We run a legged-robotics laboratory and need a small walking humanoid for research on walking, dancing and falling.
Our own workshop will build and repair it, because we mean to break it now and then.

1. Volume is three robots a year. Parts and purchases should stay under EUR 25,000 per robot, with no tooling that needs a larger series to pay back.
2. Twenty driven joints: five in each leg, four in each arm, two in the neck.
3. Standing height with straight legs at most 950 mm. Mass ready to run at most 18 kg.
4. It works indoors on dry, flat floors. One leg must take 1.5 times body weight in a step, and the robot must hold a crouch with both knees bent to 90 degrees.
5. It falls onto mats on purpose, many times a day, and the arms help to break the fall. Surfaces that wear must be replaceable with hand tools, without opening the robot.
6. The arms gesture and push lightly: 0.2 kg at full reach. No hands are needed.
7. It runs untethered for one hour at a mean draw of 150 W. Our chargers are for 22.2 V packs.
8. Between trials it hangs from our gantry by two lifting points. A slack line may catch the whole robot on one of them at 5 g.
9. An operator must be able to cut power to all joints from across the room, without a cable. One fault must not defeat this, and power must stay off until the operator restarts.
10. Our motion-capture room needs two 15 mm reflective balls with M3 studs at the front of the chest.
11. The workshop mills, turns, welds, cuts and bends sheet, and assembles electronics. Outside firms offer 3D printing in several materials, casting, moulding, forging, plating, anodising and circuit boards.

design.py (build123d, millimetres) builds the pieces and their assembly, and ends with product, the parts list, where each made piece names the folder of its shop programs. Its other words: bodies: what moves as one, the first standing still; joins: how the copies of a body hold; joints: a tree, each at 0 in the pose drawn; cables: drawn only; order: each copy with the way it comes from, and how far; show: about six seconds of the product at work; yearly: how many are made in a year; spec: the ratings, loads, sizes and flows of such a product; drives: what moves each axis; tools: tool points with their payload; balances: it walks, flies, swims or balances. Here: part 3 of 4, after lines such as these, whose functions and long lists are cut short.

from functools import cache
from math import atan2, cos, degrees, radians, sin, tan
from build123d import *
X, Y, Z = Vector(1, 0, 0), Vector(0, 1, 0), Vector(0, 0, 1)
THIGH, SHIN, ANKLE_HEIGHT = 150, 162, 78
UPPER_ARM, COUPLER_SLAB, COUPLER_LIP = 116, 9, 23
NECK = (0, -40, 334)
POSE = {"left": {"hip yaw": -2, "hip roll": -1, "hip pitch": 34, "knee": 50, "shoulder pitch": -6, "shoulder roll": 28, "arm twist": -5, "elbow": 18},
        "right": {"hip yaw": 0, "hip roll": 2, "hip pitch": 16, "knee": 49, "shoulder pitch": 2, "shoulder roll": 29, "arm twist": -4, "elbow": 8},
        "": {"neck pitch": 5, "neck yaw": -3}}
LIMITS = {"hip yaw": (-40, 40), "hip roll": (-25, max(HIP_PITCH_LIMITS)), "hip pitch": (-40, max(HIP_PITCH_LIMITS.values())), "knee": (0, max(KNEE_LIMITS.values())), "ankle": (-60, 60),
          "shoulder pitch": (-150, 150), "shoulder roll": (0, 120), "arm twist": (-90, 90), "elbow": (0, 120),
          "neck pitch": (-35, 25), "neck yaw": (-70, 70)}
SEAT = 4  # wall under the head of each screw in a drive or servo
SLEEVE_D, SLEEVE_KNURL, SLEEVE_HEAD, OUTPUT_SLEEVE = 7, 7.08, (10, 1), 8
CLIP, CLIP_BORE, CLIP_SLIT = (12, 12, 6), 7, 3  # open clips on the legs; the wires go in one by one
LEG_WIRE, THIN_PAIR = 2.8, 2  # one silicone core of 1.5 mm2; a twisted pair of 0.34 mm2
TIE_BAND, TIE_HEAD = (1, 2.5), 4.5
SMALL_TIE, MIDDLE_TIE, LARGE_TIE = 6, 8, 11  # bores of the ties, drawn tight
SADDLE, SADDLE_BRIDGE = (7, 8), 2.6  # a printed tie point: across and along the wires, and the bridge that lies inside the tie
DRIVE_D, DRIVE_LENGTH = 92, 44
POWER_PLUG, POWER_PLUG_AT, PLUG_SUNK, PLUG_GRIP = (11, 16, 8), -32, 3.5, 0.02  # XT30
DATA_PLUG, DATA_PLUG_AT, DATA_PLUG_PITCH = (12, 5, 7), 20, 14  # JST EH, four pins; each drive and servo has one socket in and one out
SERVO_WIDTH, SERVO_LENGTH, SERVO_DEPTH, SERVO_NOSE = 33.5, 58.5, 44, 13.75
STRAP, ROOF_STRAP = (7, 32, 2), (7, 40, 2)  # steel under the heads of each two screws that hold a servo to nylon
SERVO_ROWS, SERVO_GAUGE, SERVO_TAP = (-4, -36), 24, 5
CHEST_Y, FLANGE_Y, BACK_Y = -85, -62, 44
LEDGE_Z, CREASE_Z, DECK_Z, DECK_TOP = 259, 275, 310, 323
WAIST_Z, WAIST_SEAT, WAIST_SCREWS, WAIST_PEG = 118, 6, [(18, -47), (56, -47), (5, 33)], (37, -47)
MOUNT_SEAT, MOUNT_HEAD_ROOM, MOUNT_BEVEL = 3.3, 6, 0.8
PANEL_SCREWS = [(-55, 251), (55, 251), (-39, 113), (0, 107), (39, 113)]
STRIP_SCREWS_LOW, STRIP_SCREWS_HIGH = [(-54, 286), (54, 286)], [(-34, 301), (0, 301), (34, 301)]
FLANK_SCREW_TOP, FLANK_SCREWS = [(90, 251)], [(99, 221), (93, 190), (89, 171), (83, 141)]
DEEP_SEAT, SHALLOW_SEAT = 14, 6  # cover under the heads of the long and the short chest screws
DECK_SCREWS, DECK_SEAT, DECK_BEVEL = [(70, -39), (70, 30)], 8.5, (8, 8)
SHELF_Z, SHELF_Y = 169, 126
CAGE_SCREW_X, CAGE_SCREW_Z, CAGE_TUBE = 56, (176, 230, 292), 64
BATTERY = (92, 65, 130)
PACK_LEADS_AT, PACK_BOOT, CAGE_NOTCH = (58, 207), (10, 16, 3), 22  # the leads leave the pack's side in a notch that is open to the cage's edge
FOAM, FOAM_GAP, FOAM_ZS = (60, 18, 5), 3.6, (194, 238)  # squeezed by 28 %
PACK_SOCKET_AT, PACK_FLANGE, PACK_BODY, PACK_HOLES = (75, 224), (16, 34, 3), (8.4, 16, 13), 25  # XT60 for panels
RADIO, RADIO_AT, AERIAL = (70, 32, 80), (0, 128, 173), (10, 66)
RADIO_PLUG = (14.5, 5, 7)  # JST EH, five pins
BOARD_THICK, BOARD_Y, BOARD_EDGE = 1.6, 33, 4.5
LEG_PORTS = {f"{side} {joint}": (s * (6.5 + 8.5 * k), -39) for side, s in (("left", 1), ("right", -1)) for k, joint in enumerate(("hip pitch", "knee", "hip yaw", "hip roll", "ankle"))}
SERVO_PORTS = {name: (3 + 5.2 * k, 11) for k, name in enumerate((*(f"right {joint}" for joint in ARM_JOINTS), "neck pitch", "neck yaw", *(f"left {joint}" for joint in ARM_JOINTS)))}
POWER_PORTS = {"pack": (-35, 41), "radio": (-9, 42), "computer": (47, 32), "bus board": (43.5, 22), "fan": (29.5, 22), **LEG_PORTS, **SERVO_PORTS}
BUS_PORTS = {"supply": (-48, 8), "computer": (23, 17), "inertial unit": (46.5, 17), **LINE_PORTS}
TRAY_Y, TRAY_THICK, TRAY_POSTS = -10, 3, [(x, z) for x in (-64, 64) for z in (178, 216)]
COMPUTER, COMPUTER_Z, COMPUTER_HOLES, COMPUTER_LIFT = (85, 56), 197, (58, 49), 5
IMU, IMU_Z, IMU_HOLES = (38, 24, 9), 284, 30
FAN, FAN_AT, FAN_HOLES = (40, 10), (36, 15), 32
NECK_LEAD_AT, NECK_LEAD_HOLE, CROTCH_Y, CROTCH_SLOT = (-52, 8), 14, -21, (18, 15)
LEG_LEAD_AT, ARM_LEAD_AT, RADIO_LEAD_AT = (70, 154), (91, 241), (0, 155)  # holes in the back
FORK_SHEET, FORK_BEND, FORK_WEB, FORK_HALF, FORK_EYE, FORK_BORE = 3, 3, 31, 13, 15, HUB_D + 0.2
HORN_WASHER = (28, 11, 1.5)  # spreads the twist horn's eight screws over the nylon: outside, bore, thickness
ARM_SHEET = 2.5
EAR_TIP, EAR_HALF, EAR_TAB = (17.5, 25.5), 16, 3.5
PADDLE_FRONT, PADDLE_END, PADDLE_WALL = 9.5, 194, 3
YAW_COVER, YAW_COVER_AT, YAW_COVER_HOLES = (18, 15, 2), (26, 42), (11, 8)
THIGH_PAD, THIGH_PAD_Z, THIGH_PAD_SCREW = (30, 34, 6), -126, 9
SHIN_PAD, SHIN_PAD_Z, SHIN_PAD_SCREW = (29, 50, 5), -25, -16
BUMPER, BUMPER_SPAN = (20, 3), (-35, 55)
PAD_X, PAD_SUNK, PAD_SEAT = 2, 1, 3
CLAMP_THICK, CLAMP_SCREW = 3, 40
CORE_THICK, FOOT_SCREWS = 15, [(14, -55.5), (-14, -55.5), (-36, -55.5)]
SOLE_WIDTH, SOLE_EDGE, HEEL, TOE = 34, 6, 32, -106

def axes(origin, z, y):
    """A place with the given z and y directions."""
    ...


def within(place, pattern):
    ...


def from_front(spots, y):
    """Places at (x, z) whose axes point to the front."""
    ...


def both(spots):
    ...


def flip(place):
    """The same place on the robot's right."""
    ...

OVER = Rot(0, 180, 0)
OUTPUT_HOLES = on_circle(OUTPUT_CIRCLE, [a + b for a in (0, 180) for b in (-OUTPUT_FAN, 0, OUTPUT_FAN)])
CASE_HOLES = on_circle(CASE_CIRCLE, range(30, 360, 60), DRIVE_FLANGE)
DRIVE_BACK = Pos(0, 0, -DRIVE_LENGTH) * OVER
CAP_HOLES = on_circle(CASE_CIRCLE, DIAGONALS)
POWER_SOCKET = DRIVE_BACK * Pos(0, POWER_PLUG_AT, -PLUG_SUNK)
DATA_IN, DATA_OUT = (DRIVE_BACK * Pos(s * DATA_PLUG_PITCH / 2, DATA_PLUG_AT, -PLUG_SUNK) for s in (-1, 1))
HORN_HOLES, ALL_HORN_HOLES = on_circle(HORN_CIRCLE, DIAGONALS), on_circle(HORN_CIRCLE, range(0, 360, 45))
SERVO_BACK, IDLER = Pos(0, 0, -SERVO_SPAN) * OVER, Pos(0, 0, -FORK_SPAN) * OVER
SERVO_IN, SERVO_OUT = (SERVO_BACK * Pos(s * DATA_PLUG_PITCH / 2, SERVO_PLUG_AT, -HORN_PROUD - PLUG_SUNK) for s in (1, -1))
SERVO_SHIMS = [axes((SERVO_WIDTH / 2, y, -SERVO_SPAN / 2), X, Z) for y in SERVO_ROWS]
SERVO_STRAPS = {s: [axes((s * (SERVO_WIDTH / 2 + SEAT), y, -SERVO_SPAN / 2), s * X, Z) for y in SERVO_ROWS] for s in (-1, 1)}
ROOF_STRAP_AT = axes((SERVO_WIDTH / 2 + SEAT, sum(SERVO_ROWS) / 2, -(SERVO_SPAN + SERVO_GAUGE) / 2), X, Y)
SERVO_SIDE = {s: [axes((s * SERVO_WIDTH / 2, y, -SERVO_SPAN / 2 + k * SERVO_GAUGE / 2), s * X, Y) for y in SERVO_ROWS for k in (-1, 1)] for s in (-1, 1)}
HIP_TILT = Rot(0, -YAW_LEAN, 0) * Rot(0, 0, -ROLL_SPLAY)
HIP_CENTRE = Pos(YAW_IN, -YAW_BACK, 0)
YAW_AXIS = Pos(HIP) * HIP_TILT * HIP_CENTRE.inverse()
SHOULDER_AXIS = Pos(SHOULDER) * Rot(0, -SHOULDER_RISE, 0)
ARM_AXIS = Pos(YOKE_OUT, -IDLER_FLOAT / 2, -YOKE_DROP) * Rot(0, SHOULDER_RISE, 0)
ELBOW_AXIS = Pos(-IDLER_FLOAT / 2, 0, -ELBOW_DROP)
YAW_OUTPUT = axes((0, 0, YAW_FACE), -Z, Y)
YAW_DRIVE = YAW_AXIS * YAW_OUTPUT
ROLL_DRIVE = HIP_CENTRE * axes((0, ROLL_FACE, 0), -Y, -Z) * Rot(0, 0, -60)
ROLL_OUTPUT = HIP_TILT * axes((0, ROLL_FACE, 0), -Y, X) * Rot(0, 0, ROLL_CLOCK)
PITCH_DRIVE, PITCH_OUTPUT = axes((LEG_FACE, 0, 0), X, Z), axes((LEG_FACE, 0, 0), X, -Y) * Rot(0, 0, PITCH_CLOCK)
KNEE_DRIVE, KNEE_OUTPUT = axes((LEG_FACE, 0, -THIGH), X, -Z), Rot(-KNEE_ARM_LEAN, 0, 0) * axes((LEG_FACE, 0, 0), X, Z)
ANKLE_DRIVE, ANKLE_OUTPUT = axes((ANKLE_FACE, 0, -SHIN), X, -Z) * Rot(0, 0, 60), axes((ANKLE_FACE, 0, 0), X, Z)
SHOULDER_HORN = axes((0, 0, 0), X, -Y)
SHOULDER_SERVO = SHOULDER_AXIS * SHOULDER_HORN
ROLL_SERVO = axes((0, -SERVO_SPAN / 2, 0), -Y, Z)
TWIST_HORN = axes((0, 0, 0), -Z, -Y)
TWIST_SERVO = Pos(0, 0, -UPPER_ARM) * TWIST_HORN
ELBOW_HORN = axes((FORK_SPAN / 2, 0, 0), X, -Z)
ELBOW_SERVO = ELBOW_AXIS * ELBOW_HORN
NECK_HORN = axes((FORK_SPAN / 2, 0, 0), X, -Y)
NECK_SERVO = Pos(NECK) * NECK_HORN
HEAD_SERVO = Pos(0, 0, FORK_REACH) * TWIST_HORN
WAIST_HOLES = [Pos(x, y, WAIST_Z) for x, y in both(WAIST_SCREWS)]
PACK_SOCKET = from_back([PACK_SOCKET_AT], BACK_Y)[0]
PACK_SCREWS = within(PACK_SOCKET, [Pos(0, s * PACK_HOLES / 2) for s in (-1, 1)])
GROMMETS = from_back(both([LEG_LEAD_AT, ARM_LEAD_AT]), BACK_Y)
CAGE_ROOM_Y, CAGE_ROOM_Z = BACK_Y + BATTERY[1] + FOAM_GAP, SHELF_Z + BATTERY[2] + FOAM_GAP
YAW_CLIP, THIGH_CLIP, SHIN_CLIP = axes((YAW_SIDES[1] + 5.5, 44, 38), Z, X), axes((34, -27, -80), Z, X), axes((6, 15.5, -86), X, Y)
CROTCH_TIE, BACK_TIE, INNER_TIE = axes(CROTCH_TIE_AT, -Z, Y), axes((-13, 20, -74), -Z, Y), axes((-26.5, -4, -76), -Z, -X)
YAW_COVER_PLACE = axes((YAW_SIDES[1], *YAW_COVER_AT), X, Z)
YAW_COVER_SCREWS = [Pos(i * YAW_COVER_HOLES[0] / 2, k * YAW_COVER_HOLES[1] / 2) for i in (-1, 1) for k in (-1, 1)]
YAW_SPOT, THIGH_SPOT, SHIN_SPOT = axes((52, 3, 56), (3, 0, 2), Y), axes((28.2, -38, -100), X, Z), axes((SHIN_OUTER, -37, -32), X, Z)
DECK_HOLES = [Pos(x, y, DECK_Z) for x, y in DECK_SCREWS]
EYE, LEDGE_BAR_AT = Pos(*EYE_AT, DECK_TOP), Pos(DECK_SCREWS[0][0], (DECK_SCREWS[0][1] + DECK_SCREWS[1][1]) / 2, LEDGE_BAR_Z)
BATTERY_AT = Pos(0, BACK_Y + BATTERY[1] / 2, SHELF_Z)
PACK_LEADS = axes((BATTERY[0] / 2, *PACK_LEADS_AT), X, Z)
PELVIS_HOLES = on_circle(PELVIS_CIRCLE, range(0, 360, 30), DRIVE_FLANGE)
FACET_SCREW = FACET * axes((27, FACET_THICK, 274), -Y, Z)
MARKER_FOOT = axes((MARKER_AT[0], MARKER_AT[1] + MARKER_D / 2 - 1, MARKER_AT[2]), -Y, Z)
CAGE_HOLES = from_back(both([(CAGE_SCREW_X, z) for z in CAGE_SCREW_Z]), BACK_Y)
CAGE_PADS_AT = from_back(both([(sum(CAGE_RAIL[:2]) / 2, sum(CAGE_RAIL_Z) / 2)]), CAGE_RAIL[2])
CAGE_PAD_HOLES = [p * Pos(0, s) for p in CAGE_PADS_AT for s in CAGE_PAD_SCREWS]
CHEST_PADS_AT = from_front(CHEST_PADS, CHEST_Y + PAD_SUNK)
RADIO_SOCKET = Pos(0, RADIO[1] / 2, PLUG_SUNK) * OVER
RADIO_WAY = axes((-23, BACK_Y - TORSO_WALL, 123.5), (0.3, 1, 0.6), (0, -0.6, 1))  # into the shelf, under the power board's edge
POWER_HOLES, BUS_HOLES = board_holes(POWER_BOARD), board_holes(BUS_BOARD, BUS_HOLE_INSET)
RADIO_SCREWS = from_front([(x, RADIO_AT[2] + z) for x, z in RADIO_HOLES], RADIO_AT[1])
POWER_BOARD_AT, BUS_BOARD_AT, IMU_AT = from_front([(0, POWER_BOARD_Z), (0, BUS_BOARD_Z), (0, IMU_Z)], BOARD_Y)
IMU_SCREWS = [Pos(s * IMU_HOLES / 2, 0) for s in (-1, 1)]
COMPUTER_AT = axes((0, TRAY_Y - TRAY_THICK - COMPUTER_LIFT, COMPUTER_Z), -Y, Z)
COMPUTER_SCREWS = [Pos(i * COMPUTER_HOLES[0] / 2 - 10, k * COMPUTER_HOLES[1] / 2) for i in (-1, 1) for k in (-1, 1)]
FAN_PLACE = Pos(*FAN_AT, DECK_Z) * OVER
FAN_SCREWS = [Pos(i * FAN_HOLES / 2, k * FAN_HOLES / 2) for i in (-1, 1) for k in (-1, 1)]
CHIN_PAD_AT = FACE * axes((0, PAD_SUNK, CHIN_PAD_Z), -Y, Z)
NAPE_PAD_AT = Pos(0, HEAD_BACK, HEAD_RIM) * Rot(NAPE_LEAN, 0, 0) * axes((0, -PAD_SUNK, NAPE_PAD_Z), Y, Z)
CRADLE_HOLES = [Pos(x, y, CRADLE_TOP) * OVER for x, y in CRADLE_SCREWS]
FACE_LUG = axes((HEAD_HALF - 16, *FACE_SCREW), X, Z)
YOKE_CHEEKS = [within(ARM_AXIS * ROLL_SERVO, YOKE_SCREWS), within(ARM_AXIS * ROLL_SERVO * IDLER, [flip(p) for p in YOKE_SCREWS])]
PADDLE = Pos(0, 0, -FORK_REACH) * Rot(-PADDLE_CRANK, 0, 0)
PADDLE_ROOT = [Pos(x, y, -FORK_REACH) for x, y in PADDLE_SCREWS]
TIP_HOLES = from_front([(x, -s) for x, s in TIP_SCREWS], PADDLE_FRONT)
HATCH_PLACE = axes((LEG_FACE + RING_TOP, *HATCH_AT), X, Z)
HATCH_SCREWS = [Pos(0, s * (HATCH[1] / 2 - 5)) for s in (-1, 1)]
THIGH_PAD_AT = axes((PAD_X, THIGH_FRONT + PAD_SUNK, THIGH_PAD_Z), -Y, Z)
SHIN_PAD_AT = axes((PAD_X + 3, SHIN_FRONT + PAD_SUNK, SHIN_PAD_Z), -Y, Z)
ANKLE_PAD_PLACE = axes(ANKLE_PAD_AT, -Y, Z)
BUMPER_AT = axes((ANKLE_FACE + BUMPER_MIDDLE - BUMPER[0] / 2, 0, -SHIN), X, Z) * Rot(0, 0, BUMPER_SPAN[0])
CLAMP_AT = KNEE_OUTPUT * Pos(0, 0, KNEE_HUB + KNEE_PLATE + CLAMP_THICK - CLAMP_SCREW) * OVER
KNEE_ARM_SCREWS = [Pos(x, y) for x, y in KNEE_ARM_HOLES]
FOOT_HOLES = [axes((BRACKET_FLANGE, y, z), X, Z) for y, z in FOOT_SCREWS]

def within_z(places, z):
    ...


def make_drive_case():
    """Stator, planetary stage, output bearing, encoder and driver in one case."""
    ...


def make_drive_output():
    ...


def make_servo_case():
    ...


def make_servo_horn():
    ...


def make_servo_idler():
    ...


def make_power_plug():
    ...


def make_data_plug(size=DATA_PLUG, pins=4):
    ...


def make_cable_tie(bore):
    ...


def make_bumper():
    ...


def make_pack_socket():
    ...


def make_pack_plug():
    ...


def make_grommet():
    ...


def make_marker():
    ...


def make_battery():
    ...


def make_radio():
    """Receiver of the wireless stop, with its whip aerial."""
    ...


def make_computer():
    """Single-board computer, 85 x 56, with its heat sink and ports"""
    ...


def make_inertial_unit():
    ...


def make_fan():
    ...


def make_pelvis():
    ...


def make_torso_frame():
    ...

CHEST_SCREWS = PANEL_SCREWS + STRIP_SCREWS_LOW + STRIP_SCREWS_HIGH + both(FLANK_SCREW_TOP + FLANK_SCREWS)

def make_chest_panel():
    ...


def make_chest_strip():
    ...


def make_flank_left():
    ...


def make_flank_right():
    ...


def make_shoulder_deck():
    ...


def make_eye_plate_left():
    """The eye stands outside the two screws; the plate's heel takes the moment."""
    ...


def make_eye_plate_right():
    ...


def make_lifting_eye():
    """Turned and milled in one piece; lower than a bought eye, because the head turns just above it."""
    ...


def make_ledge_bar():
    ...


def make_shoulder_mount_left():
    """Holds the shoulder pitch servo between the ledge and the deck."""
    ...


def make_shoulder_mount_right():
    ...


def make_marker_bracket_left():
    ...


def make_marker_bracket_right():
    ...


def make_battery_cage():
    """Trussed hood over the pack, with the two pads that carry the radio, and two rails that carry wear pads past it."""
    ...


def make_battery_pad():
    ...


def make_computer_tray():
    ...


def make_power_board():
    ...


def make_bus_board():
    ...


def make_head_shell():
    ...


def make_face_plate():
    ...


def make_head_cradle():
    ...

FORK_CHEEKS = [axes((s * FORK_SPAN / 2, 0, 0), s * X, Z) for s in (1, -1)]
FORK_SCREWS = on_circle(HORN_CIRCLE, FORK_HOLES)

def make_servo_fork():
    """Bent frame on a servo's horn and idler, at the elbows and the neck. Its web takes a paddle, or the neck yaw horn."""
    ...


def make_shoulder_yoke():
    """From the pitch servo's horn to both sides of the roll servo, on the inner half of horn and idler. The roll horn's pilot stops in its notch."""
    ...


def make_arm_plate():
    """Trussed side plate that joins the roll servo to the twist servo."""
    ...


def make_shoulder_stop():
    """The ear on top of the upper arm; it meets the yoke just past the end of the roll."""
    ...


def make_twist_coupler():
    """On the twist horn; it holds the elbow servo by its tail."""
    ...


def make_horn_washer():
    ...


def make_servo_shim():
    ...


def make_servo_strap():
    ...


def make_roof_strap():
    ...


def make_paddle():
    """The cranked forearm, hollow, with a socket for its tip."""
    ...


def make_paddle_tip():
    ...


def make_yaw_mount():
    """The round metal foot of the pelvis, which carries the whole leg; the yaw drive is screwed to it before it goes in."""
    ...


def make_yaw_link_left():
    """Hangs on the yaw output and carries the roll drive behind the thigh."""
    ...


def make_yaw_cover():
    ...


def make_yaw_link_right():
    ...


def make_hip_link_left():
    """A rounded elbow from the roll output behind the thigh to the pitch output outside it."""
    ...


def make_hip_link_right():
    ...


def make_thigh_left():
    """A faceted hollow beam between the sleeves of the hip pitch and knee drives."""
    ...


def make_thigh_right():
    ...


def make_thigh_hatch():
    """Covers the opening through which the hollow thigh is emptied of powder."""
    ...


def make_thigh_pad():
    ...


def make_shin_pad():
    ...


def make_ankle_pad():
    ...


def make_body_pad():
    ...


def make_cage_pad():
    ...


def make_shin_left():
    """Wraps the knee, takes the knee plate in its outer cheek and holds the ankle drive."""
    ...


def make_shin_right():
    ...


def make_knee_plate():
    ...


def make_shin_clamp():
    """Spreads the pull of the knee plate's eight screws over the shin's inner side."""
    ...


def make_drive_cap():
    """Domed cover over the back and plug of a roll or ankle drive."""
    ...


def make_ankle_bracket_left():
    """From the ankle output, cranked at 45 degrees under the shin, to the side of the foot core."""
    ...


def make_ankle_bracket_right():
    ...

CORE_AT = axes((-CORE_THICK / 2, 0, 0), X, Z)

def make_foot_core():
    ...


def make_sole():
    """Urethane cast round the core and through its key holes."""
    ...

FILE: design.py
# ================================================================ links and joints
# joint: the link that carries it, the link that it turns, its place on the first, its positive axis, and the turned link's frame on it
CHAIN = {"hip yaw": ("torso", "yaw link", YAW_AXIS, Z, Pos()),
         "hip roll": ("yaw link", "hip link", HIP_CENTRE, -Y, HIP_TILT.inverse()),
         "hip pitch": ("hip link", "thigh", Pos(), -X, Pos()),
         "knee": ("thigh", "shin", Pos(0, 0, -THIGH), X, Pos()),
         "ankle": ("shin", "foot", Pos(0, 0, -SHIN), -X, Pos()),
         "shoulder pitch": ("torso", "yoke", SHOULDER_AXIS, -X, Pos()),
         "shoulder roll": ("yoke", "upper arm", ARM_AXIS, -Y, Pos()),
         "arm twist": ("upper arm", "coupler", Pos(0, 0, -UPPER_ARM), Z, Pos()),
         "elbow": ("coupler", "forearm", ELBOW_AXIS, -X, Pos()),
         "neck pitch": ("torso", "neck", Pos(NECK), -X, Pos()),
         "neck yaw": ("neck", "head", Pos(), Z, Pos())}


def posed(angles):
    """The frames of one side's links, in the torso's frame."""
    frames = {"torso": Pos()}
    for joint, (on, moves, at, axis, then) in CHAIN.items():
        if joint in angles:
            frames[moves] = frames[on] * at * Rot(*(axis * angles[joint])) * then
    return frames


def leg_height(angles):
    """Levels the sole fore and aft, and gives the torso's height above it."""
    shin = Plane(posed(angles)["shin"])
    angles["ankle"] = degrees(atan2(shin.y_dir.Z, shin.z_dir.Z))
    foot = posed(angles)["foot"]
    return SOLE_EDGE - min((foot * Pos(s * (SOLE_WIDTH / 2 - SOLE_EDGE), 0, SOLE_EDGE - ANKLE_HEIGHT)).position.Z for s in (-1, 1))


TORSO_HEIGHT = leg_height(POSE["left"])
for _ in range(12):
    POSE["right"]["knee"] += (leg_height(POSE["right"]) - TORSO_HEIGHT) / 1.5
leg_height(POSE["right"])

COPIES, JOINS, DRIVEN = {}, [], {}
# A piece that both sides share is turned over or round on the right
TURNED_ROUND = {"Yaw mount": Rot(0, 0, 180), "Shoulder yoke": Rot(0, 0, 180), "Shoulder stop": Rot(0, 0, 180), "Arm plate": Pos(0, 0, ARM_SHEET) * OVER, "Foot core": Pos(0, 0, CORE_THICK) * OVER,
                "Knee bumper": Rot(0, 0, 180 - BUMPER_SPAN[1] + BUMPER_SPAN[0])}
SCREWS = {f"{name} M{d}x{length}, thread lock": (standard, d, length) for name, standard, d, lengths in (
    ("Button screw", "ISO7380", 4, (12, 16)), ("Screw", "ISO4762", 4, (20, 70)), ("Screw", "ISO4762", 3, (8, 12, 16, 20, 25, CLAMP_SCREW)),
    ("Screw", "ISO4762", 2.5, (6, 8, 10)), ("Tip screw", "ISO4762", 2.5, (16,))) for length in lengths}
RADIO_SCREW = "Screw M3x12, nylon patch"  # liquid thread lock would crack the radio's ABS case
CAGE_SCREW = "Screw M4x70, nylon patch"  # these come out at each change of the pack
SCREWS.update({RADIO_SCREW: ("ISO4762", 3, 12), CAGE_SCREW: ("ISO4762", 4, 70)})
TIES = {SMALL_TIE: "Cable tie", MIDDLE_TIE: "Cable tie, middle loop", LARGE_TIE: "Cable tie, large loop"}


def numbers(vector):
    return [round(v, 5) for v in vector]


class Link:
    """One link on one side. It records the copies that are put on it, and gives their steps of assembly."""

    def __init__(self, name, side=""):
        self.side, self.body = side, name if name == "torso" else f"{side} {name}".strip()
        self.frame = posed(POSE[side])[name]

    def at(self, place):
        return Pos(0, 0, TORSO_HEIGHT) * (flip(self.frame * place) if self.side == "right" else self.frame * place)

    def point(self, p):
        return numbers(self.at(Pos(p)).position)

    def way(self, v):
        return numbers(self.at(Pos(v)).position - self.at(Pos()).position)

    def stop(self, p, way=None):
        """A point of a cable's way, and at plugs and in holes its direction."""
        return self.body, Vector(self.point(p)), way and Vector(self.way(way))

    def copy(self, piece, place=Pos()):
        copies = COPIES.setdefault(piece, [])
        copies.append((self.body, self.at(place) * (TURNED_ROUND.get(piece, Pos()) if self.side == "right" else Pos())))
        return f"{piece}-{len(copies)}"

    def put(self, piece, places=Pos(), way=None, travel=60, join=None):
        """Copies come in along their own axis, unless a way is given; join: the copy and the kind of join that holds them."""
        places = places if isinstance(places, list) else [places]
        names = [self.copy(piece, p) for p in places]
        JOINS.extend([name, *join] for name in names if join)
        return {"put": names, "from": self.way(way or Plane(places[0]).z_dir), "travel": travel}

    def bring(self, piece, place, *path):
        """One copy, along a path of several moves from its place outward."""
        return {"put": [self.copy(piece, place)], "path": [self.way(move) for move in path]}

    def screws(self, d, length, places, seat, travel=40):
        piece = next(name for name, size in SCREWS.items() if size[1:] == (d, length))
        return self.put(piece, within_z(places, seat), travel=length + travel)

    def inserts(self, d, places, host, travel=20):
        return self.put(f"Insert M{d}", places, travel=travel, join=(first(host), "press"))

    def straps(self, servo, side, rows=slice(2), way=None):
        """Steel straps on one side of a servo, and two screws through each."""
        places = within(servo, SERVO_STRAPS[side][rows])
        screws = [strap * Pos(0, s * SERVO_GAUGE / 2) for strap in places for s in (-1, 1)]
        return [self.put("Servo strap", places, way, 40), self.screws(2.5, 10, screws, STRAP[2])]

    def sleeves(self, length, places, host, travel=20):
        return self.put(f"Sleeve {length} long", places, travel=travel, join=(first(host), "press"))

    def body_pads(self, places, host):
        """Wear pads on a cover, each with its insert and screw."""
        return [self.inserts(3, places, host), self.put("Body pad", places), self.screws(3, 8, places, PAD_SEAT)]

    def group(self, name, steps, *path):
        """What is built on the bench, and then brought in along a path."""
        name = f"{self.side} {name}".strip()
        return [{"group": name, "steps": steps}, {"put": ["@" + name], "path": [self.way(move) for move in path]}]

    def actuator(self, kind, joint, place, child, output, way=None, travel=70):
        """A drive or servo goes in whole, with its output."""
        parts = ("Leg drive case", "Leg drive output") if kind == "drive" else ("Servo case", "Servo horn")
        names = DRIVEN[f"{self.side} {joint}".strip()] = [self.copy(parts[0], place), child.copy(parts[1], output)]
        return {"put": names, "from": self.way(way or -Plane(place).z_dir), "travel": travel}

    def plug(self, piece, socket, unit):
        return self.put(piece, socket, travel=10, join=(first(unit), "press"))

    def servo_plugs(self, servo, unit, last=False):
        return self.plug("Data plug", within(servo, [SERVO_IN] if last else [SERVO_IN, SERVO_OUT]), unit)

    def drive_plugs(self, drive, unit, last=False):
        return [self.plug("Power plug", drive * POWER_SOCKET, unit), self.plug("Data plug", within(drive, [DATA_IN] if last else [DATA_IN, DATA_OUT]), unit)]


def first(step):
    return step["put"][0]


def capped(link, drive, unit, last=False):
    back = drive * DRIVE_BACK
    return [*link.drive_plugs(drive, unit, last), link.put("Drive cap", back, travel=25), link.screws(3, 12, within(back, CAP_HOLES), SHALLOW_SEAT + 1, 10)]


def case_screws(link, drive):
    return link.screws(4, 12, within(drive, CASE_HOLES), SEAT)


def output_screws(link, output, seat=SEAT):
    return link.screws(4, seat + 8, within(output, OUTPUT_HOLES), seat, 70)


def fork_screws(link, turn=Pos()):
    return [link.screws(2.5, 6, within(turn * cheek, FORK_SCREWS), FORK_SHEET, 10) for cheek in FORK_CHEEKS]


def build_pelvis_foot(side):
    torso, yaw = Link("torso", side), Link("yaw link", side)
    ring = torso.put("Yaw mount", YAW_DRIVE)
    unit = torso.actuator("drive", "hip yaw", YAW_DRIVE, yaw, YAW_OUTPUT)
    bench = [ring, unit, case_screws(torso, YAW_DRIVE), *torso.drive_plugs(YAW_DRIVE, unit)]
    return [torso.inserts(3, within(YAW_DRIVE, PELVIS_HOLES), PELVIS), *torso.group("yaw drive", bench, Plane(YAW_DRIVE).z_dir * 90),
            torso.screws(3, 8, within(YAW_DRIVE, PELVIS_HOLES), MOUNT_SEAT)]


def build_leg(side):
    yaw, hip, thigh, shin, foot = (Link(name, side) for name in ("yaw link", "hip link", "thigh", "shin", "foot"))
    cover = within(YAW_COVER_PLACE, YAW_COVER_SCREWS)
    bench = [body := yaw.put(f"Yaw link {side}"), yaw.sleeves(OUTPUT_SLEEVE, within(YAW_OUTPUT, OUTPUT_HOLES), body, 60), yaw.sleeves(SEAT, within(ROLL_DRIVE, CASE_HOLES), body),
             yaw.inserts(2.5, [YAW_SPOT], body), yaw.inserts(2.5, cover, body), yaw.put("Yaw cover", YAW_COVER_PLACE), yaw.screws(2.5, 6, cover, YAW_COVER[2])]
    steps = [*yaw.group("yaw link", bench, -100 * Z), output_screws(yaw, YAW_OUTPUT, OUTPUT_SLEEVE),
             unit := yaw.actuator("drive", "hip roll", ROLL_DRIVE, hip, ROLL_OUTPUT), case_screws(yaw, ROLL_DRIVE), *capped(yaw, ROLL_DRIVE, unit)]
    bench = [body := hip.put(f"Hip link {side}"), *(hip.sleeves(OUTPUT_SLEEVE, within(output, OUTPUT_HOLES), body, 80) for output in (ROLL_OUTPUT, PITCH_OUTPUT))]
    steps += [*hip.group("hip link", bench, Plane(ROLL_OUTPUT).z_dir * 130), output_screws(hip, ROLL_OUTPUT, OUTPUT_SLEEVE)]
    pad, hatch = [THIGH_PAD_AT * Pos(0, THIGH_PAD_SCREW)], within(HATCH_PLACE, HATCH_SCREWS)
    bench = [body := thigh.put(f"Thigh {side}"), thigh.inserts(3, pad, body), thigh.inserts(3, hatch, body), thigh.inserts(2.5, [THIGH_SPOT], body)]
    for joint, drive, child, output in (("hip pitch", PITCH_DRIVE, hip, PITCH_OUTPUT), ("knee", KNEE_DRIVE, shin, KNEE_OUTPUT)):
        bench += [thigh.sleeves(SEAT, within(drive, CASE_HOLES), body), unit := thigh.actuator("drive", joint, drive, child, output), case_screws(thigh, drive),
                  *thigh.drive_plugs(drive, unit, joint == "knee")]
    bench += [thigh.put("Thigh hatch", HATCH_PLACE), thigh.screws(3, 8, hatch, PAD_SEAT), thigh.put("Thigh pad", THIGH_PAD_AT), thigh.screws(3, 8, pad, PAD_SEAT)]
    steps += [*thigh.group("thigh", bench, -3.5 * X, Vector(0, -40, -150)), output_screws(hip, PITCH_OUTPUT, OUTPUT_SLEEVE)]
    pads = [SHIN_PAD_AT * Pos(0, SHIN_PAD_SCREW), ANKLE_PAD_PLACE]
    bench = [body := shin.put(f"Shin {side}"), shin.inserts(3, pads, body), shin.inserts(2.5, [SHIN_SPOT], body), shin.sleeves(SEAT, within(ANKLE_DRIVE, CASE_HOLES), body),
             shin.put("Shin pad", SHIN_PAD_AT), shin.put("Ankle pad", ANKLE_PAD_PLACE), shin.screws(3, 8, pads, PAD_SEAT),
             shin.put("Knee bumper", BUMPER_AT, Y, join=(first(body), "glue")),
             shin.put("Knee plate", KNEE_OUTPUT), shin.put("Shin clamp", CLAMP_AT), shin.screws(3, CLAMP_SCREW, within(CLAMP_AT, KNEE_ARM_SCREWS), CLAMP_THICK),
             unit := shin.actuator("drive", "ankle", ANKLE_DRIVE, foot, ANKLE_OUTPUT), case_screws(shin, ANKLE_DRIVE), *capped(shin, ANKLE_DRIVE, unit, True)]
    steps += [*shin.group("shin", bench, 90 * X), output_screws(shin, KNEE_OUTPUT)]
    bench = [core := foot.put("Foot core", CORE_AT), foot.put("Sole", way=-Z, join=(first(core), "overmould")),
             foot.put(f"Ankle bracket {side}", way=X), foot.screws(4, 20, FOOT_HOLES, 0)]
    return steps + [*foot.group("foot", bench, 5 * X, -80 * Z), output_screws(foot, ANKLE_OUTPUT)]


def build_shoulder(side):
    torso, yoke, outward = Link("torso", side), Link("yoke", side), Plane(SHOULDER_SERVO).z_dir
    bench = [mount := torso.put(f"Shoulder mount {side}"), torso.inserts(3, [FACET_SCREW], mount),
             unit := torso.actuator("servo", "shoulder pitch", SHOULDER_SERVO, yoke, SHOULDER_HORN, outward),
             *torso.straps(SHOULDER_SERVO, -1, way=outward), torso.put("Servo shim", within(SHOULDER_SERVO, SERVO_SHIMS), outward),
             torso.put("Roof strap", SHOULDER_SERVO * ROOF_STRAP_AT), torso.screws(2.5, 10, within(SHOULDER_SERVO, SERVO_SIDE[1][::2]), SEAT + ROOF_STRAP[2]), torso.servo_plugs(SHOULDER_SERVO, unit),
             bracket := torso.put(f"Marker bracket {side}", way=Plane(FACET_SCREW).z_dir), torso.inserts(3, [MARKER_FOOT], bracket),
             torso.screws(3, 8, [FACET_SCREW], PAD_SEAT), torso.put("Marker", MARKER_FOOT)]
    return torso.group("shoulder", bench, 90 * X)


def build_arm(side):
    yoke, arm, coupler, fore = (Link(name, side) for name in ("yoke", "upper arm", "coupler", "forearm"))
    steps = [yoke.put("Shoulder yoke", way=X), yoke.screws(2.5, 8, within(SHOULDER_HORN, HORN_HOLES), SEAT)]
    outer, inner = ([*within(ROLL_SERVO, SERVO_SIDE[s]), *within(TWIST_SERVO, SERVO_SIDE[s])] for s in (1, -1))
    bench = [arm.put("Arm plate", axes((-SERVO_WIDTH / 2 - ARM_SHEET, 0, 0), X, Z)),
             roll := arm.actuator("servo", "shoulder roll", ROLL_SERVO, yoke, ARM_AXIS * ROLL_SERVO, X), twist := arm.actuator("servo", "arm twist", TWIST_SERVO, coupler, TWIST_HORN, X),
             arm.screws(2.5, 6, inner, ARM_SHEET), arm.servo_plugs(ROLL_SERVO, roll), arm.servo_plugs(TWIST_SERVO, twist),
             arm.put("Arm plate", axes((SERVO_WIDTH / 2, 0, 0), X, Z)), arm.screws(2.5, 6, outer[2:], ARM_SHEET),
             arm.put("Shoulder stop", way=X), arm.screws(2.5, 10, outer[:2], ARM_SHEET + EAR_TAB), yoke.put("Servo idler", ARM_AXIS * ROLL_SERVO * IDLER)]
    steps += [*arm.group("upper arm", bench, Vector(80, 0, -40)), *(yoke.screws(2.5, 8, cheek, SEAT) for cheek in YOKE_CHEEKS),
              coupler.put("Twist coupler", way=-Z), coupler.put("Horn washer", TWIST_HORN * Pos(0, 0, SEAT)), coupler.screws(2.5, 10, within(TWIST_HORN, ALL_HORN_HOLES), SEAT + HORN_WASHER[2], 60),
              unit := coupler.actuator("servo", "elbow", ELBOW_SERVO, fore, ELBOW_HORN, -Z), *coupler.straps(ELBOW_SERVO, -1),
              coupler.put("Servo shim", ELBOW_SERVO * SERVO_SHIMS[1], -Z), *coupler.straps(ELBOW_SERVO, 1, slice(1, 2)),
              coupler.servo_plugs(ELBOW_SERVO, unit, True), fore.put("Servo idler", ELBOW_HORN * IDLER, travel=20)]
    tip_holes = within(PADDLE, TIP_HOLES)
    bench = [paddle := fore.put("Paddle"), fore.inserts(4, PADDLE_ROOT, paddle), fore.inserts(2.5, [p * OVER for p in tip_holes], paddle),
             fore.put("Paddle tip", PADDLE, -Plane(PADDLE).z_dir), fore.screws(2.5, 16, tip_holes, 2 * PADDLE_FRONT - 3),
             fore.put("Servo fork", OVER, Z), fore.screws(4, 12, PADDLE_ROOT, FORK_SHEET, 60)]
    return steps + [*fore.group("forearm", bench, -60 * Z), *fork_screws(fore, OVER)]

def build_electronics():
    torso = Link("torso")
    steps = [link.bring("Ledge bar", LEDGE_BAR_AT, -16 * X, -7 * Y, 100 * Z) for link in (Link("torso", side) for side in SIDES)]
    steps += [torso.inserts(3, PACK_SCREWS, FRAME), SOCKET, torso.screws(3, 8, PACK_SCREWS, PACK_FLANGE[2]), torso.put("Grommet", GROMMETS, travel=30, join=(first(FRAME), "snap"))]
    for piece, place, pattern, seat, path in (("Bus board", BUS_BOARD_AT, BUS_HOLES, BOARD_THICK, (-20 * Y, -34 * Z, -110 * Y)), ("Power board", POWER_BOARD_AT, POWER_HOLES, BOARD_THICK, (-130 * Y,)),
                                              ("Inertial unit", IMU_AT, IMU_SCREWS, 2, (-20 * Y, -12 * Z, -110 * Y))):
        steps += [torso.inserts(3, within(place, pattern), FRAME, 120), torso.bring(piece, place, *path), torso.screws(3, 8, within(place, pattern), seat, 120)]
    return steps + [torso.inserts(3, from_front(TRAY_POSTS, TRAY_Y), FRAME, 80)]


def build_computer():
    """The tray hides the boards' sockets, so it goes in after every lead is plugged."""
    torso = Link("torso")
    posts, feet = from_front(TRAY_POSTS, TRAY_Y), within(COMPUTER_AT, COMPUTER_SCREWS)
    bench = [tray := torso.put("Computer tray"), torso.inserts(2.5, feet, tray), torso.put("Computer", COMPUTER_AT), torso.screws(2.5, 6, feet, BOARD_THICK)]
    return [*torso.group("computer", bench, -100 * Y), torso.screws(3, 8, posts, TRAY_THICK, 80)]


def build_deck_and_head():
    torso, neck, head = Link("torso"), Link("neck"), Link("head")
    fan = within(FAN_PLACE, FAN_SCREWS)
    bench = [deck := torso.put("Shoulder deck"), torso.inserts(3, fan, deck),
             unit := torso.actuator("servo", "neck pitch", NECK_SERVO, neck, NECK_HORN, Z), *torso.straps(NECK_SERVO, -1), torso.put("Fan", FAN_PLACE), torso.screws(3, 16, fan, FAN[1]),
             torso.servo_plugs(NECK_SERVO, unit), neck.put("Servo idler", NECK_HORN * IDLER, travel=6)]
    steps = [*build_shoulder("left"), *build_shoulder("right"), *torso.group("deck", bench, 60 * Z)]
    for side in SIDES:
        link = Link("torso", side)
        steps += [link.put(f"Eye plate {side}"), link.screws(4, 70, DECK_HOLES, DECK_SEAT), link.put("Lifting eye", EYE, travel=30)]
    core = [head.put("Head cradle"), unit := head.actuator("servo", "neck yaw", HEAD_SERVO, neck, HEAD_SERVO, -Z),
            *head.straps(HEAD_SERVO, -1), head.put("Servo shim", within(HEAD_SERVO, SERVO_SHIMS), -Z), *head.straps(HEAD_SERVO, 1), head.servo_plugs(HEAD_SERVO, unit, True)]
    bench = [shell := head.put("Head shell"), head.inserts(3, CRADLE_HOLES, shell, 70), *head.body_pads([NAPE_PAD_AT], shell), *head.group("head servo", core, -80 * Z), head.screws(3, 8, CRADLE_HOLES, PAD_SEAT, 70)]
    lugs = [FACE_LUG, flip(FACE_LUG)]
    face = [plate := head.put("Face plate"), *(head.inserts(3, [lug], plate) for lug in lugs), *head.body_pads([CHIN_PAD_AT], plate)]
    bench += [*head.group("face", face, -50 * Y), *(head.screws(3, 8, [lug], PAD_SEAT) for lug in lugs),
              neck.put("Servo fork", way=-Z), neck.screws(2.5, 6, within(HEAD_SERVO, HORN_HOLES), FORK_SHEET, 60)]
    return steps + [*neck.group("head", bench, 80 * Z), *fork_screws(neck)]


def close_torso():
    torso = Link("torso")
    low, high = ([(x, z) for x, z in CHEST_SCREWS if (z > WAIST_Z) == above] for above in (False, True))
    chest = [panel := torso.put("Chest panel"), *torso.body_pads(CHEST_PADS_AT, panel)]
    steps = [torso.inserts(3, from_front(low, FLANGE_Y), PELVIS), torso.inserts(3, from_front(high, FLANGE_Y), FRAME),
             *(torso.put(piece, way=-Y) for piece in ("Flank left", "Flank right", "Chest strip")), *torso.group("chest panel", chest, -60 * Y),
             torso.screws(3, 25, from_front(PANEL_SCREWS, FLANGE_Y), DEEP_SEAT + 5), torso.screws(3, 20, from_front(STRIP_SCREWS_LOW + both(FLANK_SCREW_TOP), FLANGE_Y), DEEP_SEAT),
             torso.screws(3, 12, from_front(STRIP_SCREWS_HIGH + both(FLANK_SCREWS), FLANGE_Y), SHALLOW_SEAT)]
    pads, top_pad = from_front([(0, z) for z in FOAM_ZS], CAGE_ROOM_Y), Pos(0, BACK_Y + BATTERY[1] / 2, CAGE_ROOM_Z) * OVER
    bench = [cage := torso.put("Battery cage"), torso.inserts(3, CAGE_PAD_HOLES, cage), torso.put("Cage pad", CAGE_PADS_AT), torso.screws(3, 8, CAGE_PAD_HOLES, PAD_SEAT), radio := torso.put("Stop radio", Pos(RADIO_AT), Y), torso.put(RADIO_SCREW, within_z(RADIO_SCREWS, SHALLOW_SEAT), travel=100),
             torso.put("Battery pad", pads, travel=80, join=(first(cage), "glue")), torso.put("Battery pad", top_pad, travel=140, join=(first(cage), "glue"))]
    return steps + [torso.inserts(4, CAGE_HOLES, FRAME), torso.put("Battery", BATTERY_AT, Y, 100), *torso.group("cage", bench, 100 * Y),
                    torso.put(CAGE_SCREW, within_z(CAGE_HOLES, CAGE_TUBE), travel=110), torso.plug("Radio plug", Pos(RADIO_AT) * RADIO_SOCKET, radio),
                    torso.plug("Pack plug", PACK_SOCKET * Pos(0, 0, PACK_FLANGE[2]), SOCKET)]


SIDES = ("left", "right")
PELVIS, FRAME, SOCKET = Link("torso").put("Pelvis"), Link("torso").put("Torso frame"), Link("torso").put("Pack socket", PACK_SOCKET)
ORDER = [PELVIS, *build_pelvis_foot("left"), *build_pelvis_foot("right"), Link("torso").inserts(4, WAIST_HOLES, PELVIS), FRAME, Link("torso").screws(4, 12, WAIST_HOLES, WAIST_SEAT, 200),
         *build_electronics(), *build_deck_and_head(),
         *build_leg("left"), *build_leg("right"), *build_arm("left"), *build_arm("right")]

JOINTS, DRIVES = [], []
for side, angles in POSE.items():
    for joint, angle in angles.items():
        on, moves, at, axis, _ = CHAIN[joint]
        parent, name = Link(on, side), f"{side} {joint}".strip()
        way = Vector(parent.way(Plane(at).x_dir * axis.X + Plane(at).y_dir * axis.Y + Plane(at).z_dir * axis.Z)) * (-1 if side == "right" else 1)
        JOINTS.append({"name": name, "type": "hinge", "on": parent.body, "moves": Link(moves, side).body, "at": parent.point(at.position), "axis": numbers(way),
                       "range": [round(limit - angle, 1) for limit in LIMITS[joint]]})
        # Peak and speed are the makers' figures at 24 V. A servo bears a fifth of its stall torque for good; a leg drive about a third of its peak
        rating = {"rated": 11, "peak": 33.5, "speed": 1200} if DRIVEN[name][0].startswith("Leg") else {"rated": 1.28, "peak": 6.4, "speed": 360}
        DRIVES.append({"joint": name, "by": DRIVEN[name], **rating})


# ================================================================ cables
BLACK, RED, WHITE = "black rubber", "#c02828 rubber", "#e8e8e8 rubber"
TORSO = Link("torso")
ANKLE_TIES, THIGH_TIES = (3, 4, 5, 8, 9, 10), (5, 6)  # the stops of each bundle that carry a tie


def aimed(stops):
    """Gives each stop that has no direction the one between its neighbours."""
    points = [point for _, point, _ in stops]
    chords = [Vector(), *((b - a).normalized() for a, b in zip(points, points[1:])), Vector()]
    return [(body, point, (way or chords[k] + chords[k + 1]).normalized()) for k, (body, point, way) in enumerate(stops)]


def lead(d, finish, *stops):
    return {"d": d, "finish": finish, "through": [[body, numbers(point), numbers(way)] for body, point, way in aimed(stops)]}


def strand(stops, radius, angle, twist=0, ties=()):
    """One wire's way in a bundle that runs through the stops. ties: the stops at which it runs straight through a tie."""
    across, wire = X, []
    for k, (body, point, way) in enumerate(aimed(stops)):
        across = (across - way * across.dot(way)).normalized()
        point += across.rotate(Axis((0, 0, 0), way), angle + twist * k) * radius
        wire += [(body, point + way * (s * TIE_BAND[1] / 2), way) for s in ((-1, 1) if k in ties else (0,))]
    return wire


def into(link, place, high=0):
    """The end of a cable on a plug that stands so high on a place."""
    return link.stop((place * Pos(0, 0, high)).position, -Plane(place).z_dir)


def backward(*stops):
    return [(body, point, way and -way) for body, point, way in reversed(stops)]


def out_of(link, place, high=0):
    return backward(into(link, place, high))[0]


def port(name, bus=False, pin=Pos()):
    board, ports = (BUS_BOARD_AT, BUS_PORTS) if bus else (POWER_BOARD_AT, POWER_PORTS)
    return out_of(TORSO, board * Pos(ports[name]) * pin, BOARD_THICK + (16 if name in LEG_PORTS or name == "pack" else 8))


def power_pin(link, drive, s, inner=False):
    """One of the two wires on a drive's power plug, at its outer or inner end."""
    k = 1 if inner else -1
    return into(link, drive * POWER_SOCKET * axes((s * 2.5, k * POWER_PLUG[1] / 2, POWER_PLUG[2] - 2.2), k * Y, Z))


def under_cap(link, drive, out=False):
    """The way of a data lead through a cap's notch and past the power plug, to one of the two sockets."""
    back, side = drive * DRIVE_BACK, (1 if out else -1) * (POWER_PLUG[0] / 2 + 1.7)
    return [*(link.stop((back * Pos(side, y, 2.3)).position, Plane(back).y_dir) for y in (-DRIVE_D / 2 - 2, POWER_PLUG_AT + 8)),
            into(link, drive * (DATA_OUT if out else DATA_IN) * axes((0, -DATA_PLUG[1] / 2, DATA_PLUG[2] - 1.5), -Y, Z))]


def through_clip(link, place):
    return [link.stop((place * Pos(0, 0, s * CLIP[2])).position, -Plane(place).z_dir) for s in (1, -1)]


def ankle_bundle(side):
    """Through the three clips, with a loop of slack outside the hip and another over the knee."""
    yaw, thigh, shin = (Link(name, side) for name in ("yaw link", "thigh", "shin"))
    y, h, s = yaw.stop, thigh.stop, shin.stop
    return aimed([y((52, 52, 70)), *through_clip(yaw, YAW_CLIP), y((72, 32, -14)), y((70, 10, -50)), h((50, -16, -50)), *through_clip(thigh, THIGH_CLIP), h((37, -22, -108)), s((38, -6, 0)), s((38, -2, -44)),
                  s((36, 12, -73)), *through_clip(shin, SHIN_CLIP), s((-21, 6, -87)), s((-24, -28, -98)), s((-25, -52, -122), -Z)])


def through_tie(link, place):
    """Wires lie in a tie on its tie point's bridge."""
    return [link.stop((place * Pos(0, SADDLE_BRIDGE / 2, z)).position, Plane(place).z_dir) for z in (-SADDLE[1] / 2, SADDLE[1] / 2)]


def thigh_bundle(side):
    """Tied to the pelvis above the crotch slot and to the back of the thigh, with a loop between that spans the three hip joints."""
    torso, yaw, hip, thigh = (Link(name, side) for name in ("torso", "yaw link", "hip link", "thigh"))
    t, h = torso.stop, thigh.stop
    return aimed([*through_tie(torso, CROTCH_TIE), t((4.5, CROTCH_Y, 108), -Z), t((4.5, CROTCH_Y, 48), -Z), t((12, -18, 20)), yaw.stop((-47, -26, 14)), hip.stop((-31, 46, -22)), h((-17, 48, -46)),
                  *through_tie(thigh, BACK_TIE)])


def tie_leg(side):
    """Ties hold the thigh's wires to three tie points, and keep the loops of both bundles together."""
    torso, thigh, names = Link("torso", side), Link("thigh", side), []
    for link, place, bore, host in ((torso, CROTCH_TIE, LARGE_TIE, first(PELVIS)), (thigh, BACK_TIE, LARGE_TIE, f"Thigh {side}-1"), (thigh, INNER_TIE, MIDDLE_TIE, f"Thigh {side}-1")):
        names.append(link.copy(TIES[bore], place * Rot(0, 0, 0 if link is torso else 70)))
        JOINS.append([names[-1], host, "tie"])
    for bundle, bore, stops in ((ankle_bundle(side), SMALL_TIE, ANKLE_TIES), (thigh_bundle(side), MIDDLE_TIE, THIGH_TIES)):
        for body, point, way in (bundle[k] for k in stops):
            COPIES.setdefault(TIES[bore], []).append((body, axes(point, way, Y - way * way.Y)))
            names.append(f"{TIES[bore]}-{len(COPIES[TIES[bore]])}")
    return {"put": names, "in_place": "tied"}


def leg_cables(side):
    """Two cores from each drive's own outlet, and the two data lines."""
    torso, yaw, thigh, shin = (Link(name, side) for name in ("torso", "yaw link", "thigh", "shin"))
    (x, z), high, t, y, h = LEG_LEAD_AT, DATA_PLUG[2], torso.stop, yaw.stop, thigh.stop
    back = [t((x, 22, z), Y), t((x, 62, z), Y), t((x - 4, 88, 128)), y((22, 70, 84))]
    outside, crotch, inside, cables = ankle_bundle(side), thigh_bundle(side), backward(*through_tie(thigh, INNER_TIE)), []
    core, pair = (MIDDLE_TIE - LEG_WIRE) / 2, 1.7  # radii of the ring of five wires in the loop, and of four in the inner tie
    for pole, colour, k in ((1, RED, 0), (-1, BLACK, 1)):
        outlet = {joint: port(f"{side} {joint}", pin=Pos(0, pole * 2.5)) for joint in POSE[side] if f"{side} {joint}" in LEG_PORTS}
        cables += [
            lead(LEG_WIRE, colour, outlet["hip yaw"], t((23.5 + 1.5 * pole, -14 - 2 * pole, 126)), into(torso, YAW_DRIVE * POWER_SOCKET * Pos(0, -pole * 2.5), POWER_PLUG[2])),
            lead(LEG_WIRE, colour, outlet["hip roll"], t((50, -4, 146 + 2 * pole)), *strand(back, 2.05, 45 + 90 * k), y((58 + 1.5 * pole, 72, 56)), y((60 + 1.5 * pole, 72, 36 + pole)), power_pin(yaw, ROLL_DRIVE, pole)),
            lead(LEG_WIRE, colour, outlet["ankle"], t((56, 1, 143 + 2 * pole)), *strand(back, 2.05, 225 + 90 * k), *strand(outside, 1.65, 120 * k, 35, ANKLE_TIES), power_pin(shin, ANKLE_DRIVE, pole)),
            lead(LEG_WIRE, BLACK, outlet["hip pitch"], t((6.5, -10, 141 + 2 * pole), -Y), *strand(crotch, core, 72 * k, ties=THIGH_TIES), h((-25 + pole, 11, -93 - 1.5 * pole), (-1, -2, 0)), *strand(inside, pair, 90 + 180 * k),
                 power_pin(thigh, PITCH_DRIVE, pole)),
            lead(LEG_WIRE, BLACK, outlet["knee"], t((11, -10, 141 + 2 * pole), -Y), *strand(crotch, core, 144 + 72 * k, ties=THIGH_TIES), h((-22, 15 + 1.5 * pole, -95)), power_pin(thigh, KNEE_DRIVE, pole))]
    return cables + [
        lead(THIN_PAIR, WHITE, port(f"{side} hip", True), t((44, 8, 212)), t((46, -3, 160)), t((41, 18, 121)), into(torso, YAW_DRIVE * DATA_IN, high)),
        lead(THIN_PAIR, WHITE, out_of(torso, YAW_DRIVE * DATA_OUT, high), t((54, 21, 122)), t((64, 8, 142)), *strand(back, 3.7, 0), y((58, 74, 64)), y((60, 73, 42)), *under_cap(yaw, ROLL_DRIVE)),
        lead(THIN_PAIR, WHITE, *backward(*under_cap(yaw, ROLL_DRIVE, True)), y((64, 68, 36)), y((64, 60, 58)), *strand(outside, 1.65, 240, 35, ANKLE_TIES)[1:], *under_cap(shin, ANKLE_DRIVE)),
        lead(THIN_PAIR, BLACK, port(f"{side} thigh", True), t((20, 6, 214)), t((9, -6, 166)), t((7, -19, 142)), *strand(crotch, core, 288, ties=THIGH_TIES), h((-28, 11, -90), (-1, -2, 0)), *strand(inside, pair, 180),
             h((-23.5, -11, -42)), h((-24, -10, -10)), h((-31, -8, 9)), into(thigh, PITCH_DRIVE * DATA_IN, high)),
        lead(THIN_PAIR, BLACK, out_of(thigh, PITCH_DRIVE * DATA_OUT, high), h((-31, 8, 9)), h((-24, 10, -10)), h((-23.5, 11, -42)), *backward(*strand(inside, pair, 0)), h((-23, -12, -112)), h((-24, -10, -140)), h((-31, -8, -159)),
             into(thigh, KNEE_DRIVE * DATA_IN, high))]


def arm_cables(side):
    """A pair from each servo's own outlet, and the data line from servo to servo, with loops behind the shoulder and the twist joint."""
    torso, arm, coupler = (Link(name, side) for name in ("torso", "upper arm", "coupler"))
    (x, z), high, t, a = ARM_LEAD_AT, DATA_PLUG[2], torso.stop, arm.stop
    loom = [t((40, 3, 214), Z), t((66, 2, 238), (5, 1, 0)), t((x, 24, z), Y), t((x, 50, z), Y), t((88, 80, 254)), t((86, 82, 280)), t((98, 60, 288)), t((108, 52, 268)), t((118, 50, 248)), a((-30, 47, -30), (4, -1, -1))]
    roll, twist, elbow = into(arm, ROLL_SERVO * SERVO_IN * Pos(-2.5, 0), high), into(arm, TWIST_SERVO * SERVO_IN * Pos(-2.5, 0), high), into(coupler, ELBOW_SERVO * SERVO_IN * Pos(-2.5, 0), high)
    past_twist = [a((-24, 58, -66)), a((-32, 66, -98)), a((-38, 42, -126)), coupler.stop((-38, 17, -22))]

    def supply(joint):
        return [port(f"{side} {joint}"), TORSO.stop((SERVO_PORTS[f"{side} {joint}"][0], 8, 186))]

    def data_in(link, servo):
        return into(link, servo * SERVO_IN * Pos(2.5, 0), high)

    return [lead(THIN_PAIR, BLACK, *supply("shoulder pitch"), t((36, 6, 216)), t((46, 5, 252)), into(torso, SHOULDER_SERVO * SERVO_IN * Pos(-2.5, 0), high)),
            lead(THIN_PAIR, BLACK, *supply("shoulder roll"), *strand(loom, 1.5, 0), a((-12, 38, -26)), roll),
            lead(THIN_PAIR, BLACK, *supply("arm twist"), *strand(loom, 1.5, 90), a((-12, 38, -44)), twist),
            lead(THIN_PAIR, BLACK, *supply("elbow"), *strand(loom, 1.5, 180), a((-17, 48, -44)), *strand(past_twist, 1.1, 0), elbow),
            lead(THIN_PAIR, WHITE, port(f"{side} arm", True), t((22, 10, 230)), t((44, 8, 256)), data_in(torso, SHOULDER_SERVO)),
            lead(THIN_PAIR, BLACK, out_of(torso, SHOULDER_SERVO * SERVO_OUT, high), t((48, 4, 270)), t((49, 2, 248)), *strand(loom, 1.5, 270)[1:], a((-12, 41, -29)), data_in(arm, ROLL_SERVO)),
            lead(THIN_PAIR, BLACK, out_of(arm, ROLL_SERVO * SERVO_OUT, high), a((4, 36, -38)), data_in(arm, TWIST_SERVO)),
            lead(THIN_PAIR, BLACK, out_of(arm, TWIST_SERVO * SERVO_OUT, high), a((0, 38, -52)), a((-14, 50, -52)), *strand(past_twist, 1.1, 180), data_in(coupler, ELBOW_SERVO))]


def torso_cables():
    head = Link("head")
    (x, y), (rx, rz), (px, pz), high, t, h = NECK_LEAD_AT, RADIO_LEAD_AT, PACK_SOCKET_AT, DATA_PLUG[2], TORSO.stop, head.stop
    deck = [t((x + 4, y, 282)), t((x, y, DECK_Z - 4), Z), t((x, y, DECK_TOP - 2), Z)]
    up = [t((-50, -24, 340)), t((-58, -44, 345)), h((-56, -24, 22)), h((-52, 4, 42)), h((-45, 20, 82)), h((-19, 25, 94), X)]
    neck, top = ([into(link, servo * SERVO_IN * Pos(dx, 0), high) for dx in (-2.5, 2.5)] for link, servo in ((TORSO, NECK_SERVO), (head, HEAD_SERVO)))
    ports = [COMPUTER_AT * axes((COMPUTER[0] / 2, v, 9), X, Z) for v in (-18, 18)]
    shelf = [t((RADIO_WAY * Pos(0, 0, k)).position, Plane(RADIO_WAY).z_dir) for k in (-4, 20)]
    poles = ((-3.6, RED), (3.6, BLACK))
    return [*(lead(4.5, colour, out_of(TORSO, PACK_LEADS * Pos(0, -dz), PACK_BOOT[2]), t((px - 0.7 * dz, 84, 186), Y), t((px - 0.7 * dz, 103, 204), Z), t((px - 0.4 * dz, 84, pz + dz), -Y),
                   into(TORSO, PACK_SOCKET * Pos(0, dz), PACK_FLANGE[2] + 8)) for dz, colour in poles),
            *(lead(4.5, colour, out_of(TORSO, PACK_SOCKET * Pos(0, dz) * OVER, PACK_BODY[2]), t((px, 14, pz + 3 + dz), -Y), t((56, -5, 229 + dz), -X), t((10, -5, 216 + dz)), t((-17 - dz, -4, 205 + dz / 2), -X),
                   *backward(port("pack", pin=Pos(-dz, 0)))) for dz, colour in poles),
            lead(THIN_PAIR, RED, port("neck pitch"), t((18, 8, 188)), t((-12, 5, 240)), *strand(deck, 1.5, 0), t((-44, -6, 332)), neck[0]),
            lead(THIN_PAIR, WHITE, port("neck", True), t((-6, 11, 232)), *strand(deck, 1.5, 120), t((-44, -8, 334)), neck[1]),
            lead(THIN_PAIR, BLACK, port("neck yaw"), t((23, 8, 188)), t((-9, 3, 240)), *strand(deck, 1.5, 240), t((-51, -4, 336)), *strand(up, 1.1, 0), top[0]),
            lead(THIN_PAIR, BLACK, out_of(TORSO, NECK_SERVO * SERVO_OUT, high), *strand(up, 1.1, 180), top[1]),
            lead(4, BLACK, port("radio"), t((-12, 6, 188)), t((-19.3, 4, 140), -Z), t((-23, 18, 120)), *shelf, t((rx - 3, 96, rz - 2)), t((rx, SHELF_Y - 10, rz), Y), t((rx, SHELF_Y + 3, rz), Y),
                 into(TORSO, Pos(RADIO_AT) * RADIO_SOCKET, RADIO_PLUG[2])),
            lead(3, RED, port("computer"), t((50, 6, 182)), t((55, -8, 158)), t((58, -26, 164)), into(TORSO, ports[0])),
            lead(3, WHITE, port("computer", True), t((38, 6, 250)), t((54, -16, 242)), t((58, -27, 228)), into(TORSO, ports[1])),
            lead(3, RED, port("bus board"), t((32, 8, 192)), t((-35, 8, 238)), *backward(port("supply", True))),
            lead(THIN_PAIR, WHITE, port("inertial unit", True), t((34, 12, 260)), t((12, 12, 269)), into(TORSO, IMU_AT, IMU[2])),
            *(lead(1.2, colour, port("fan", pin=Pos(dx, 0)), t((34 + dx, 15, 198)), t((36 + dx, 15, 260)), into(TORSO, FAN_PLACE * Pos(dx, 0), FAN[1])) for dx, colour in ((-1.25, RED), (1.25, BLACK)))]


ORDER += [*(tie_leg(side) for side in SIDES), *build_computer(), *close_torso()]


def copies(piece, shape):
    return [place * shape for _, place in COPIES[piece]]


if __name__ == "__main__":
    assembly = Compound(children=[
        *copies("Pelvis", make_pelvis()),  # Pelvis
        *copies("Torso frame", make_torso_frame()),  # Torso frame
        *copies("Pack socket", make_pack_socket()),  # Pack socket
        *copies("Yaw mount", make_yaw_mount()),  # Yaw mount
        *copies("Leg drive case", make_drive_case()),  # Leg drive case
        *copies("Leg drive output", make_drive_output()),  # Leg drive output
        *copies("Power plug", make_power_plug()),  # Power plug
        *copies("Data plug", make_data_plug()),  # Data plug
        *copies("Radio plug", make_data_plug(RADIO_PLUG, 5)),  # Radio plug
        *copies("Cable tie", make_cable_tie(SMALL_TIE)),  # Cable tie
        *copies("Cable tie, middle loop", make_cable_tie(MIDDLE_TIE)),  # Cable tie, middle loop
        *copies("Cable tie, large loop", make_cable_tie(LARGE_TIE)),  # Cable tie, large loop
        *copies("Grommet", make_grommet()),  # Grommet
        *copies("Power board", make_power_board()),  # Power board
        *copies("Bus board", make_bus_board()),  # Bus board
        *copies("Inertial unit", make_inertial_unit()),  # Inertial unit
        *copies("Computer tray", make_computer_tray()),  # Computer tray
        *copies("Computer", make_computer()),  # Computer
        *copies("Shoulder deck", make_shoulder_deck()),  # Shoulder deck
        *copies("Fan", make_fan()),  # Fan
        *copies("Servo case", make_servo_case()),  # Servo case
        *copies("Servo horn", make_servo_horn()),  # Servo horn
        *copies("Servo idler", make_servo_idler()),  # Servo idler
        *copies("Shoulder mount left", make_shoulder_mount_left()),  # Shoulder mount left
        *copies("Marker bracket left", make_marker_bracket_left()),  # Marker bracket left
        *copies("Marker", make_marker()),  # Marker
        *copies("Shoulder mount right", make_shoulder_mount_right()),  # Shoulder mount right
        *copies("Marker bracket right", make_marker_bracket_right()),  # Marker bracket right
        *copies("Eye plate left", make_eye_plate_left()),  # Eye plate left
        *copies("Eye plate right", make_eye_plate_right()),  # Eye plate right
        *copies("Ledge bar", make_ledge_bar()),  # Ledge bar
        *copies("Lifting eye", make_lifting_eye()),  # Lifting eye
        *copies("Head cradle", make_head_cradle()),  # Head cradle
        *copies("Head shell", make_head_shell()),  # Head shell
        *copies("Face plate", make_face_plate()),  # Face plate
        *copies("Servo fork", make_servo_fork()),  # Servo fork
        *copies("Yaw link left", make_yaw_link_left()),  # Yaw link left
        *copies("Yaw cover", make_yaw_cover()),  # Yaw cover
        *copies("Drive cap", make_drive_cap()),  # Drive cap
        *copies("Hip link left", make_hip_link_left()),  # Hip link left
        *copies("Thigh left", make_thigh_left()),  # Thigh left
        *copies("Thigh hatch", make_thigh_hatch()),  # Thigh hatch
        *copies("Thigh pad", make_thigh_pad()),  # Thigh pad
        *copies("Shin left", make_shin_left()),  # Shin left
        *copies("Shin pad", make_shin_pad()),  # Shin pad
        *copies("Ankle pad", make_ankle_pad()),  # Ankle pad
        *copies("Knee bumper", make_bumper()),  # Knee bumper
        *copies("Knee plate", make_knee_plate()),  # Knee plate
        *copies("Shin clamp", make_shin_clamp()),  # Shin clamp
        *copies("Foot core", make_foot_core()),  # Foot core
        *copies("Sole", make_sole()),  # Sole
        *copies("Ankle bracket left", make_ankle_bracket_left()),  # Ankle bracket left
        *copies("Yaw link right", make_yaw_link_right()),  # Yaw link right
        *copies("Hip link right", make_hip_link_right()),  # Hip link right
        *copies("Thigh right", make_thigh_right()),  # Thigh right
        *copies("Shin right", make_shin_right()),  # Shin right
        *copies("Ankle bracket right", make_ankle_bracket_right()),  # Ankle bracket right
        *copies("Shoulder yoke", make_shoulder_yoke()),  # Shoulder yoke
        *copies("Arm plate", make_arm_plate()),  # Arm plate
        *copies("Shoulder stop", make_shoulder_stop()),  # Shoulder stop

        *copies("Twist coupler", make_twist_coupler()),  # Twist coupler
        *copies("Horn washer", make_horn_washer()),  # Horn washer
        *copies("Servo shim", make_servo_shim()),  # Servo shim
        *copies("Servo strap", make_servo_strap()),  # Servo strap
        *copies("Roof strap", make_roof_strap()),  # Roof strap
        *copies("Paddle", make_paddle()),  # Paddle
        *copies("Paddle tip", make_paddle_tip()),  # Paddle tip
        *copies("Flank left", make_flank_left()),  # Flank left
        *copies("Flank right", make_flank_right()),  # Flank right
        *copies("Chest strip", make_chest_strip()),  # Chest strip
        *copies("Chest panel", make_chest_panel()),  # Chest panel
        *copies("Body pad", make_body_pad()),  # Body pad
        *copies("Battery cage", make_battery_cage()),  # Battery cage
        *copies("Cage pad", make_cage_pad()),  # Cage pad
        *copies("Stop radio", make_radio()),  # Stop radio
        *copies("Battery pad", make_battery_pad()),  # Battery pad
        *copies("Battery", make_battery()),  # Battery
        *copies("Pack plug", make_pack_plug()),  # Pack plug
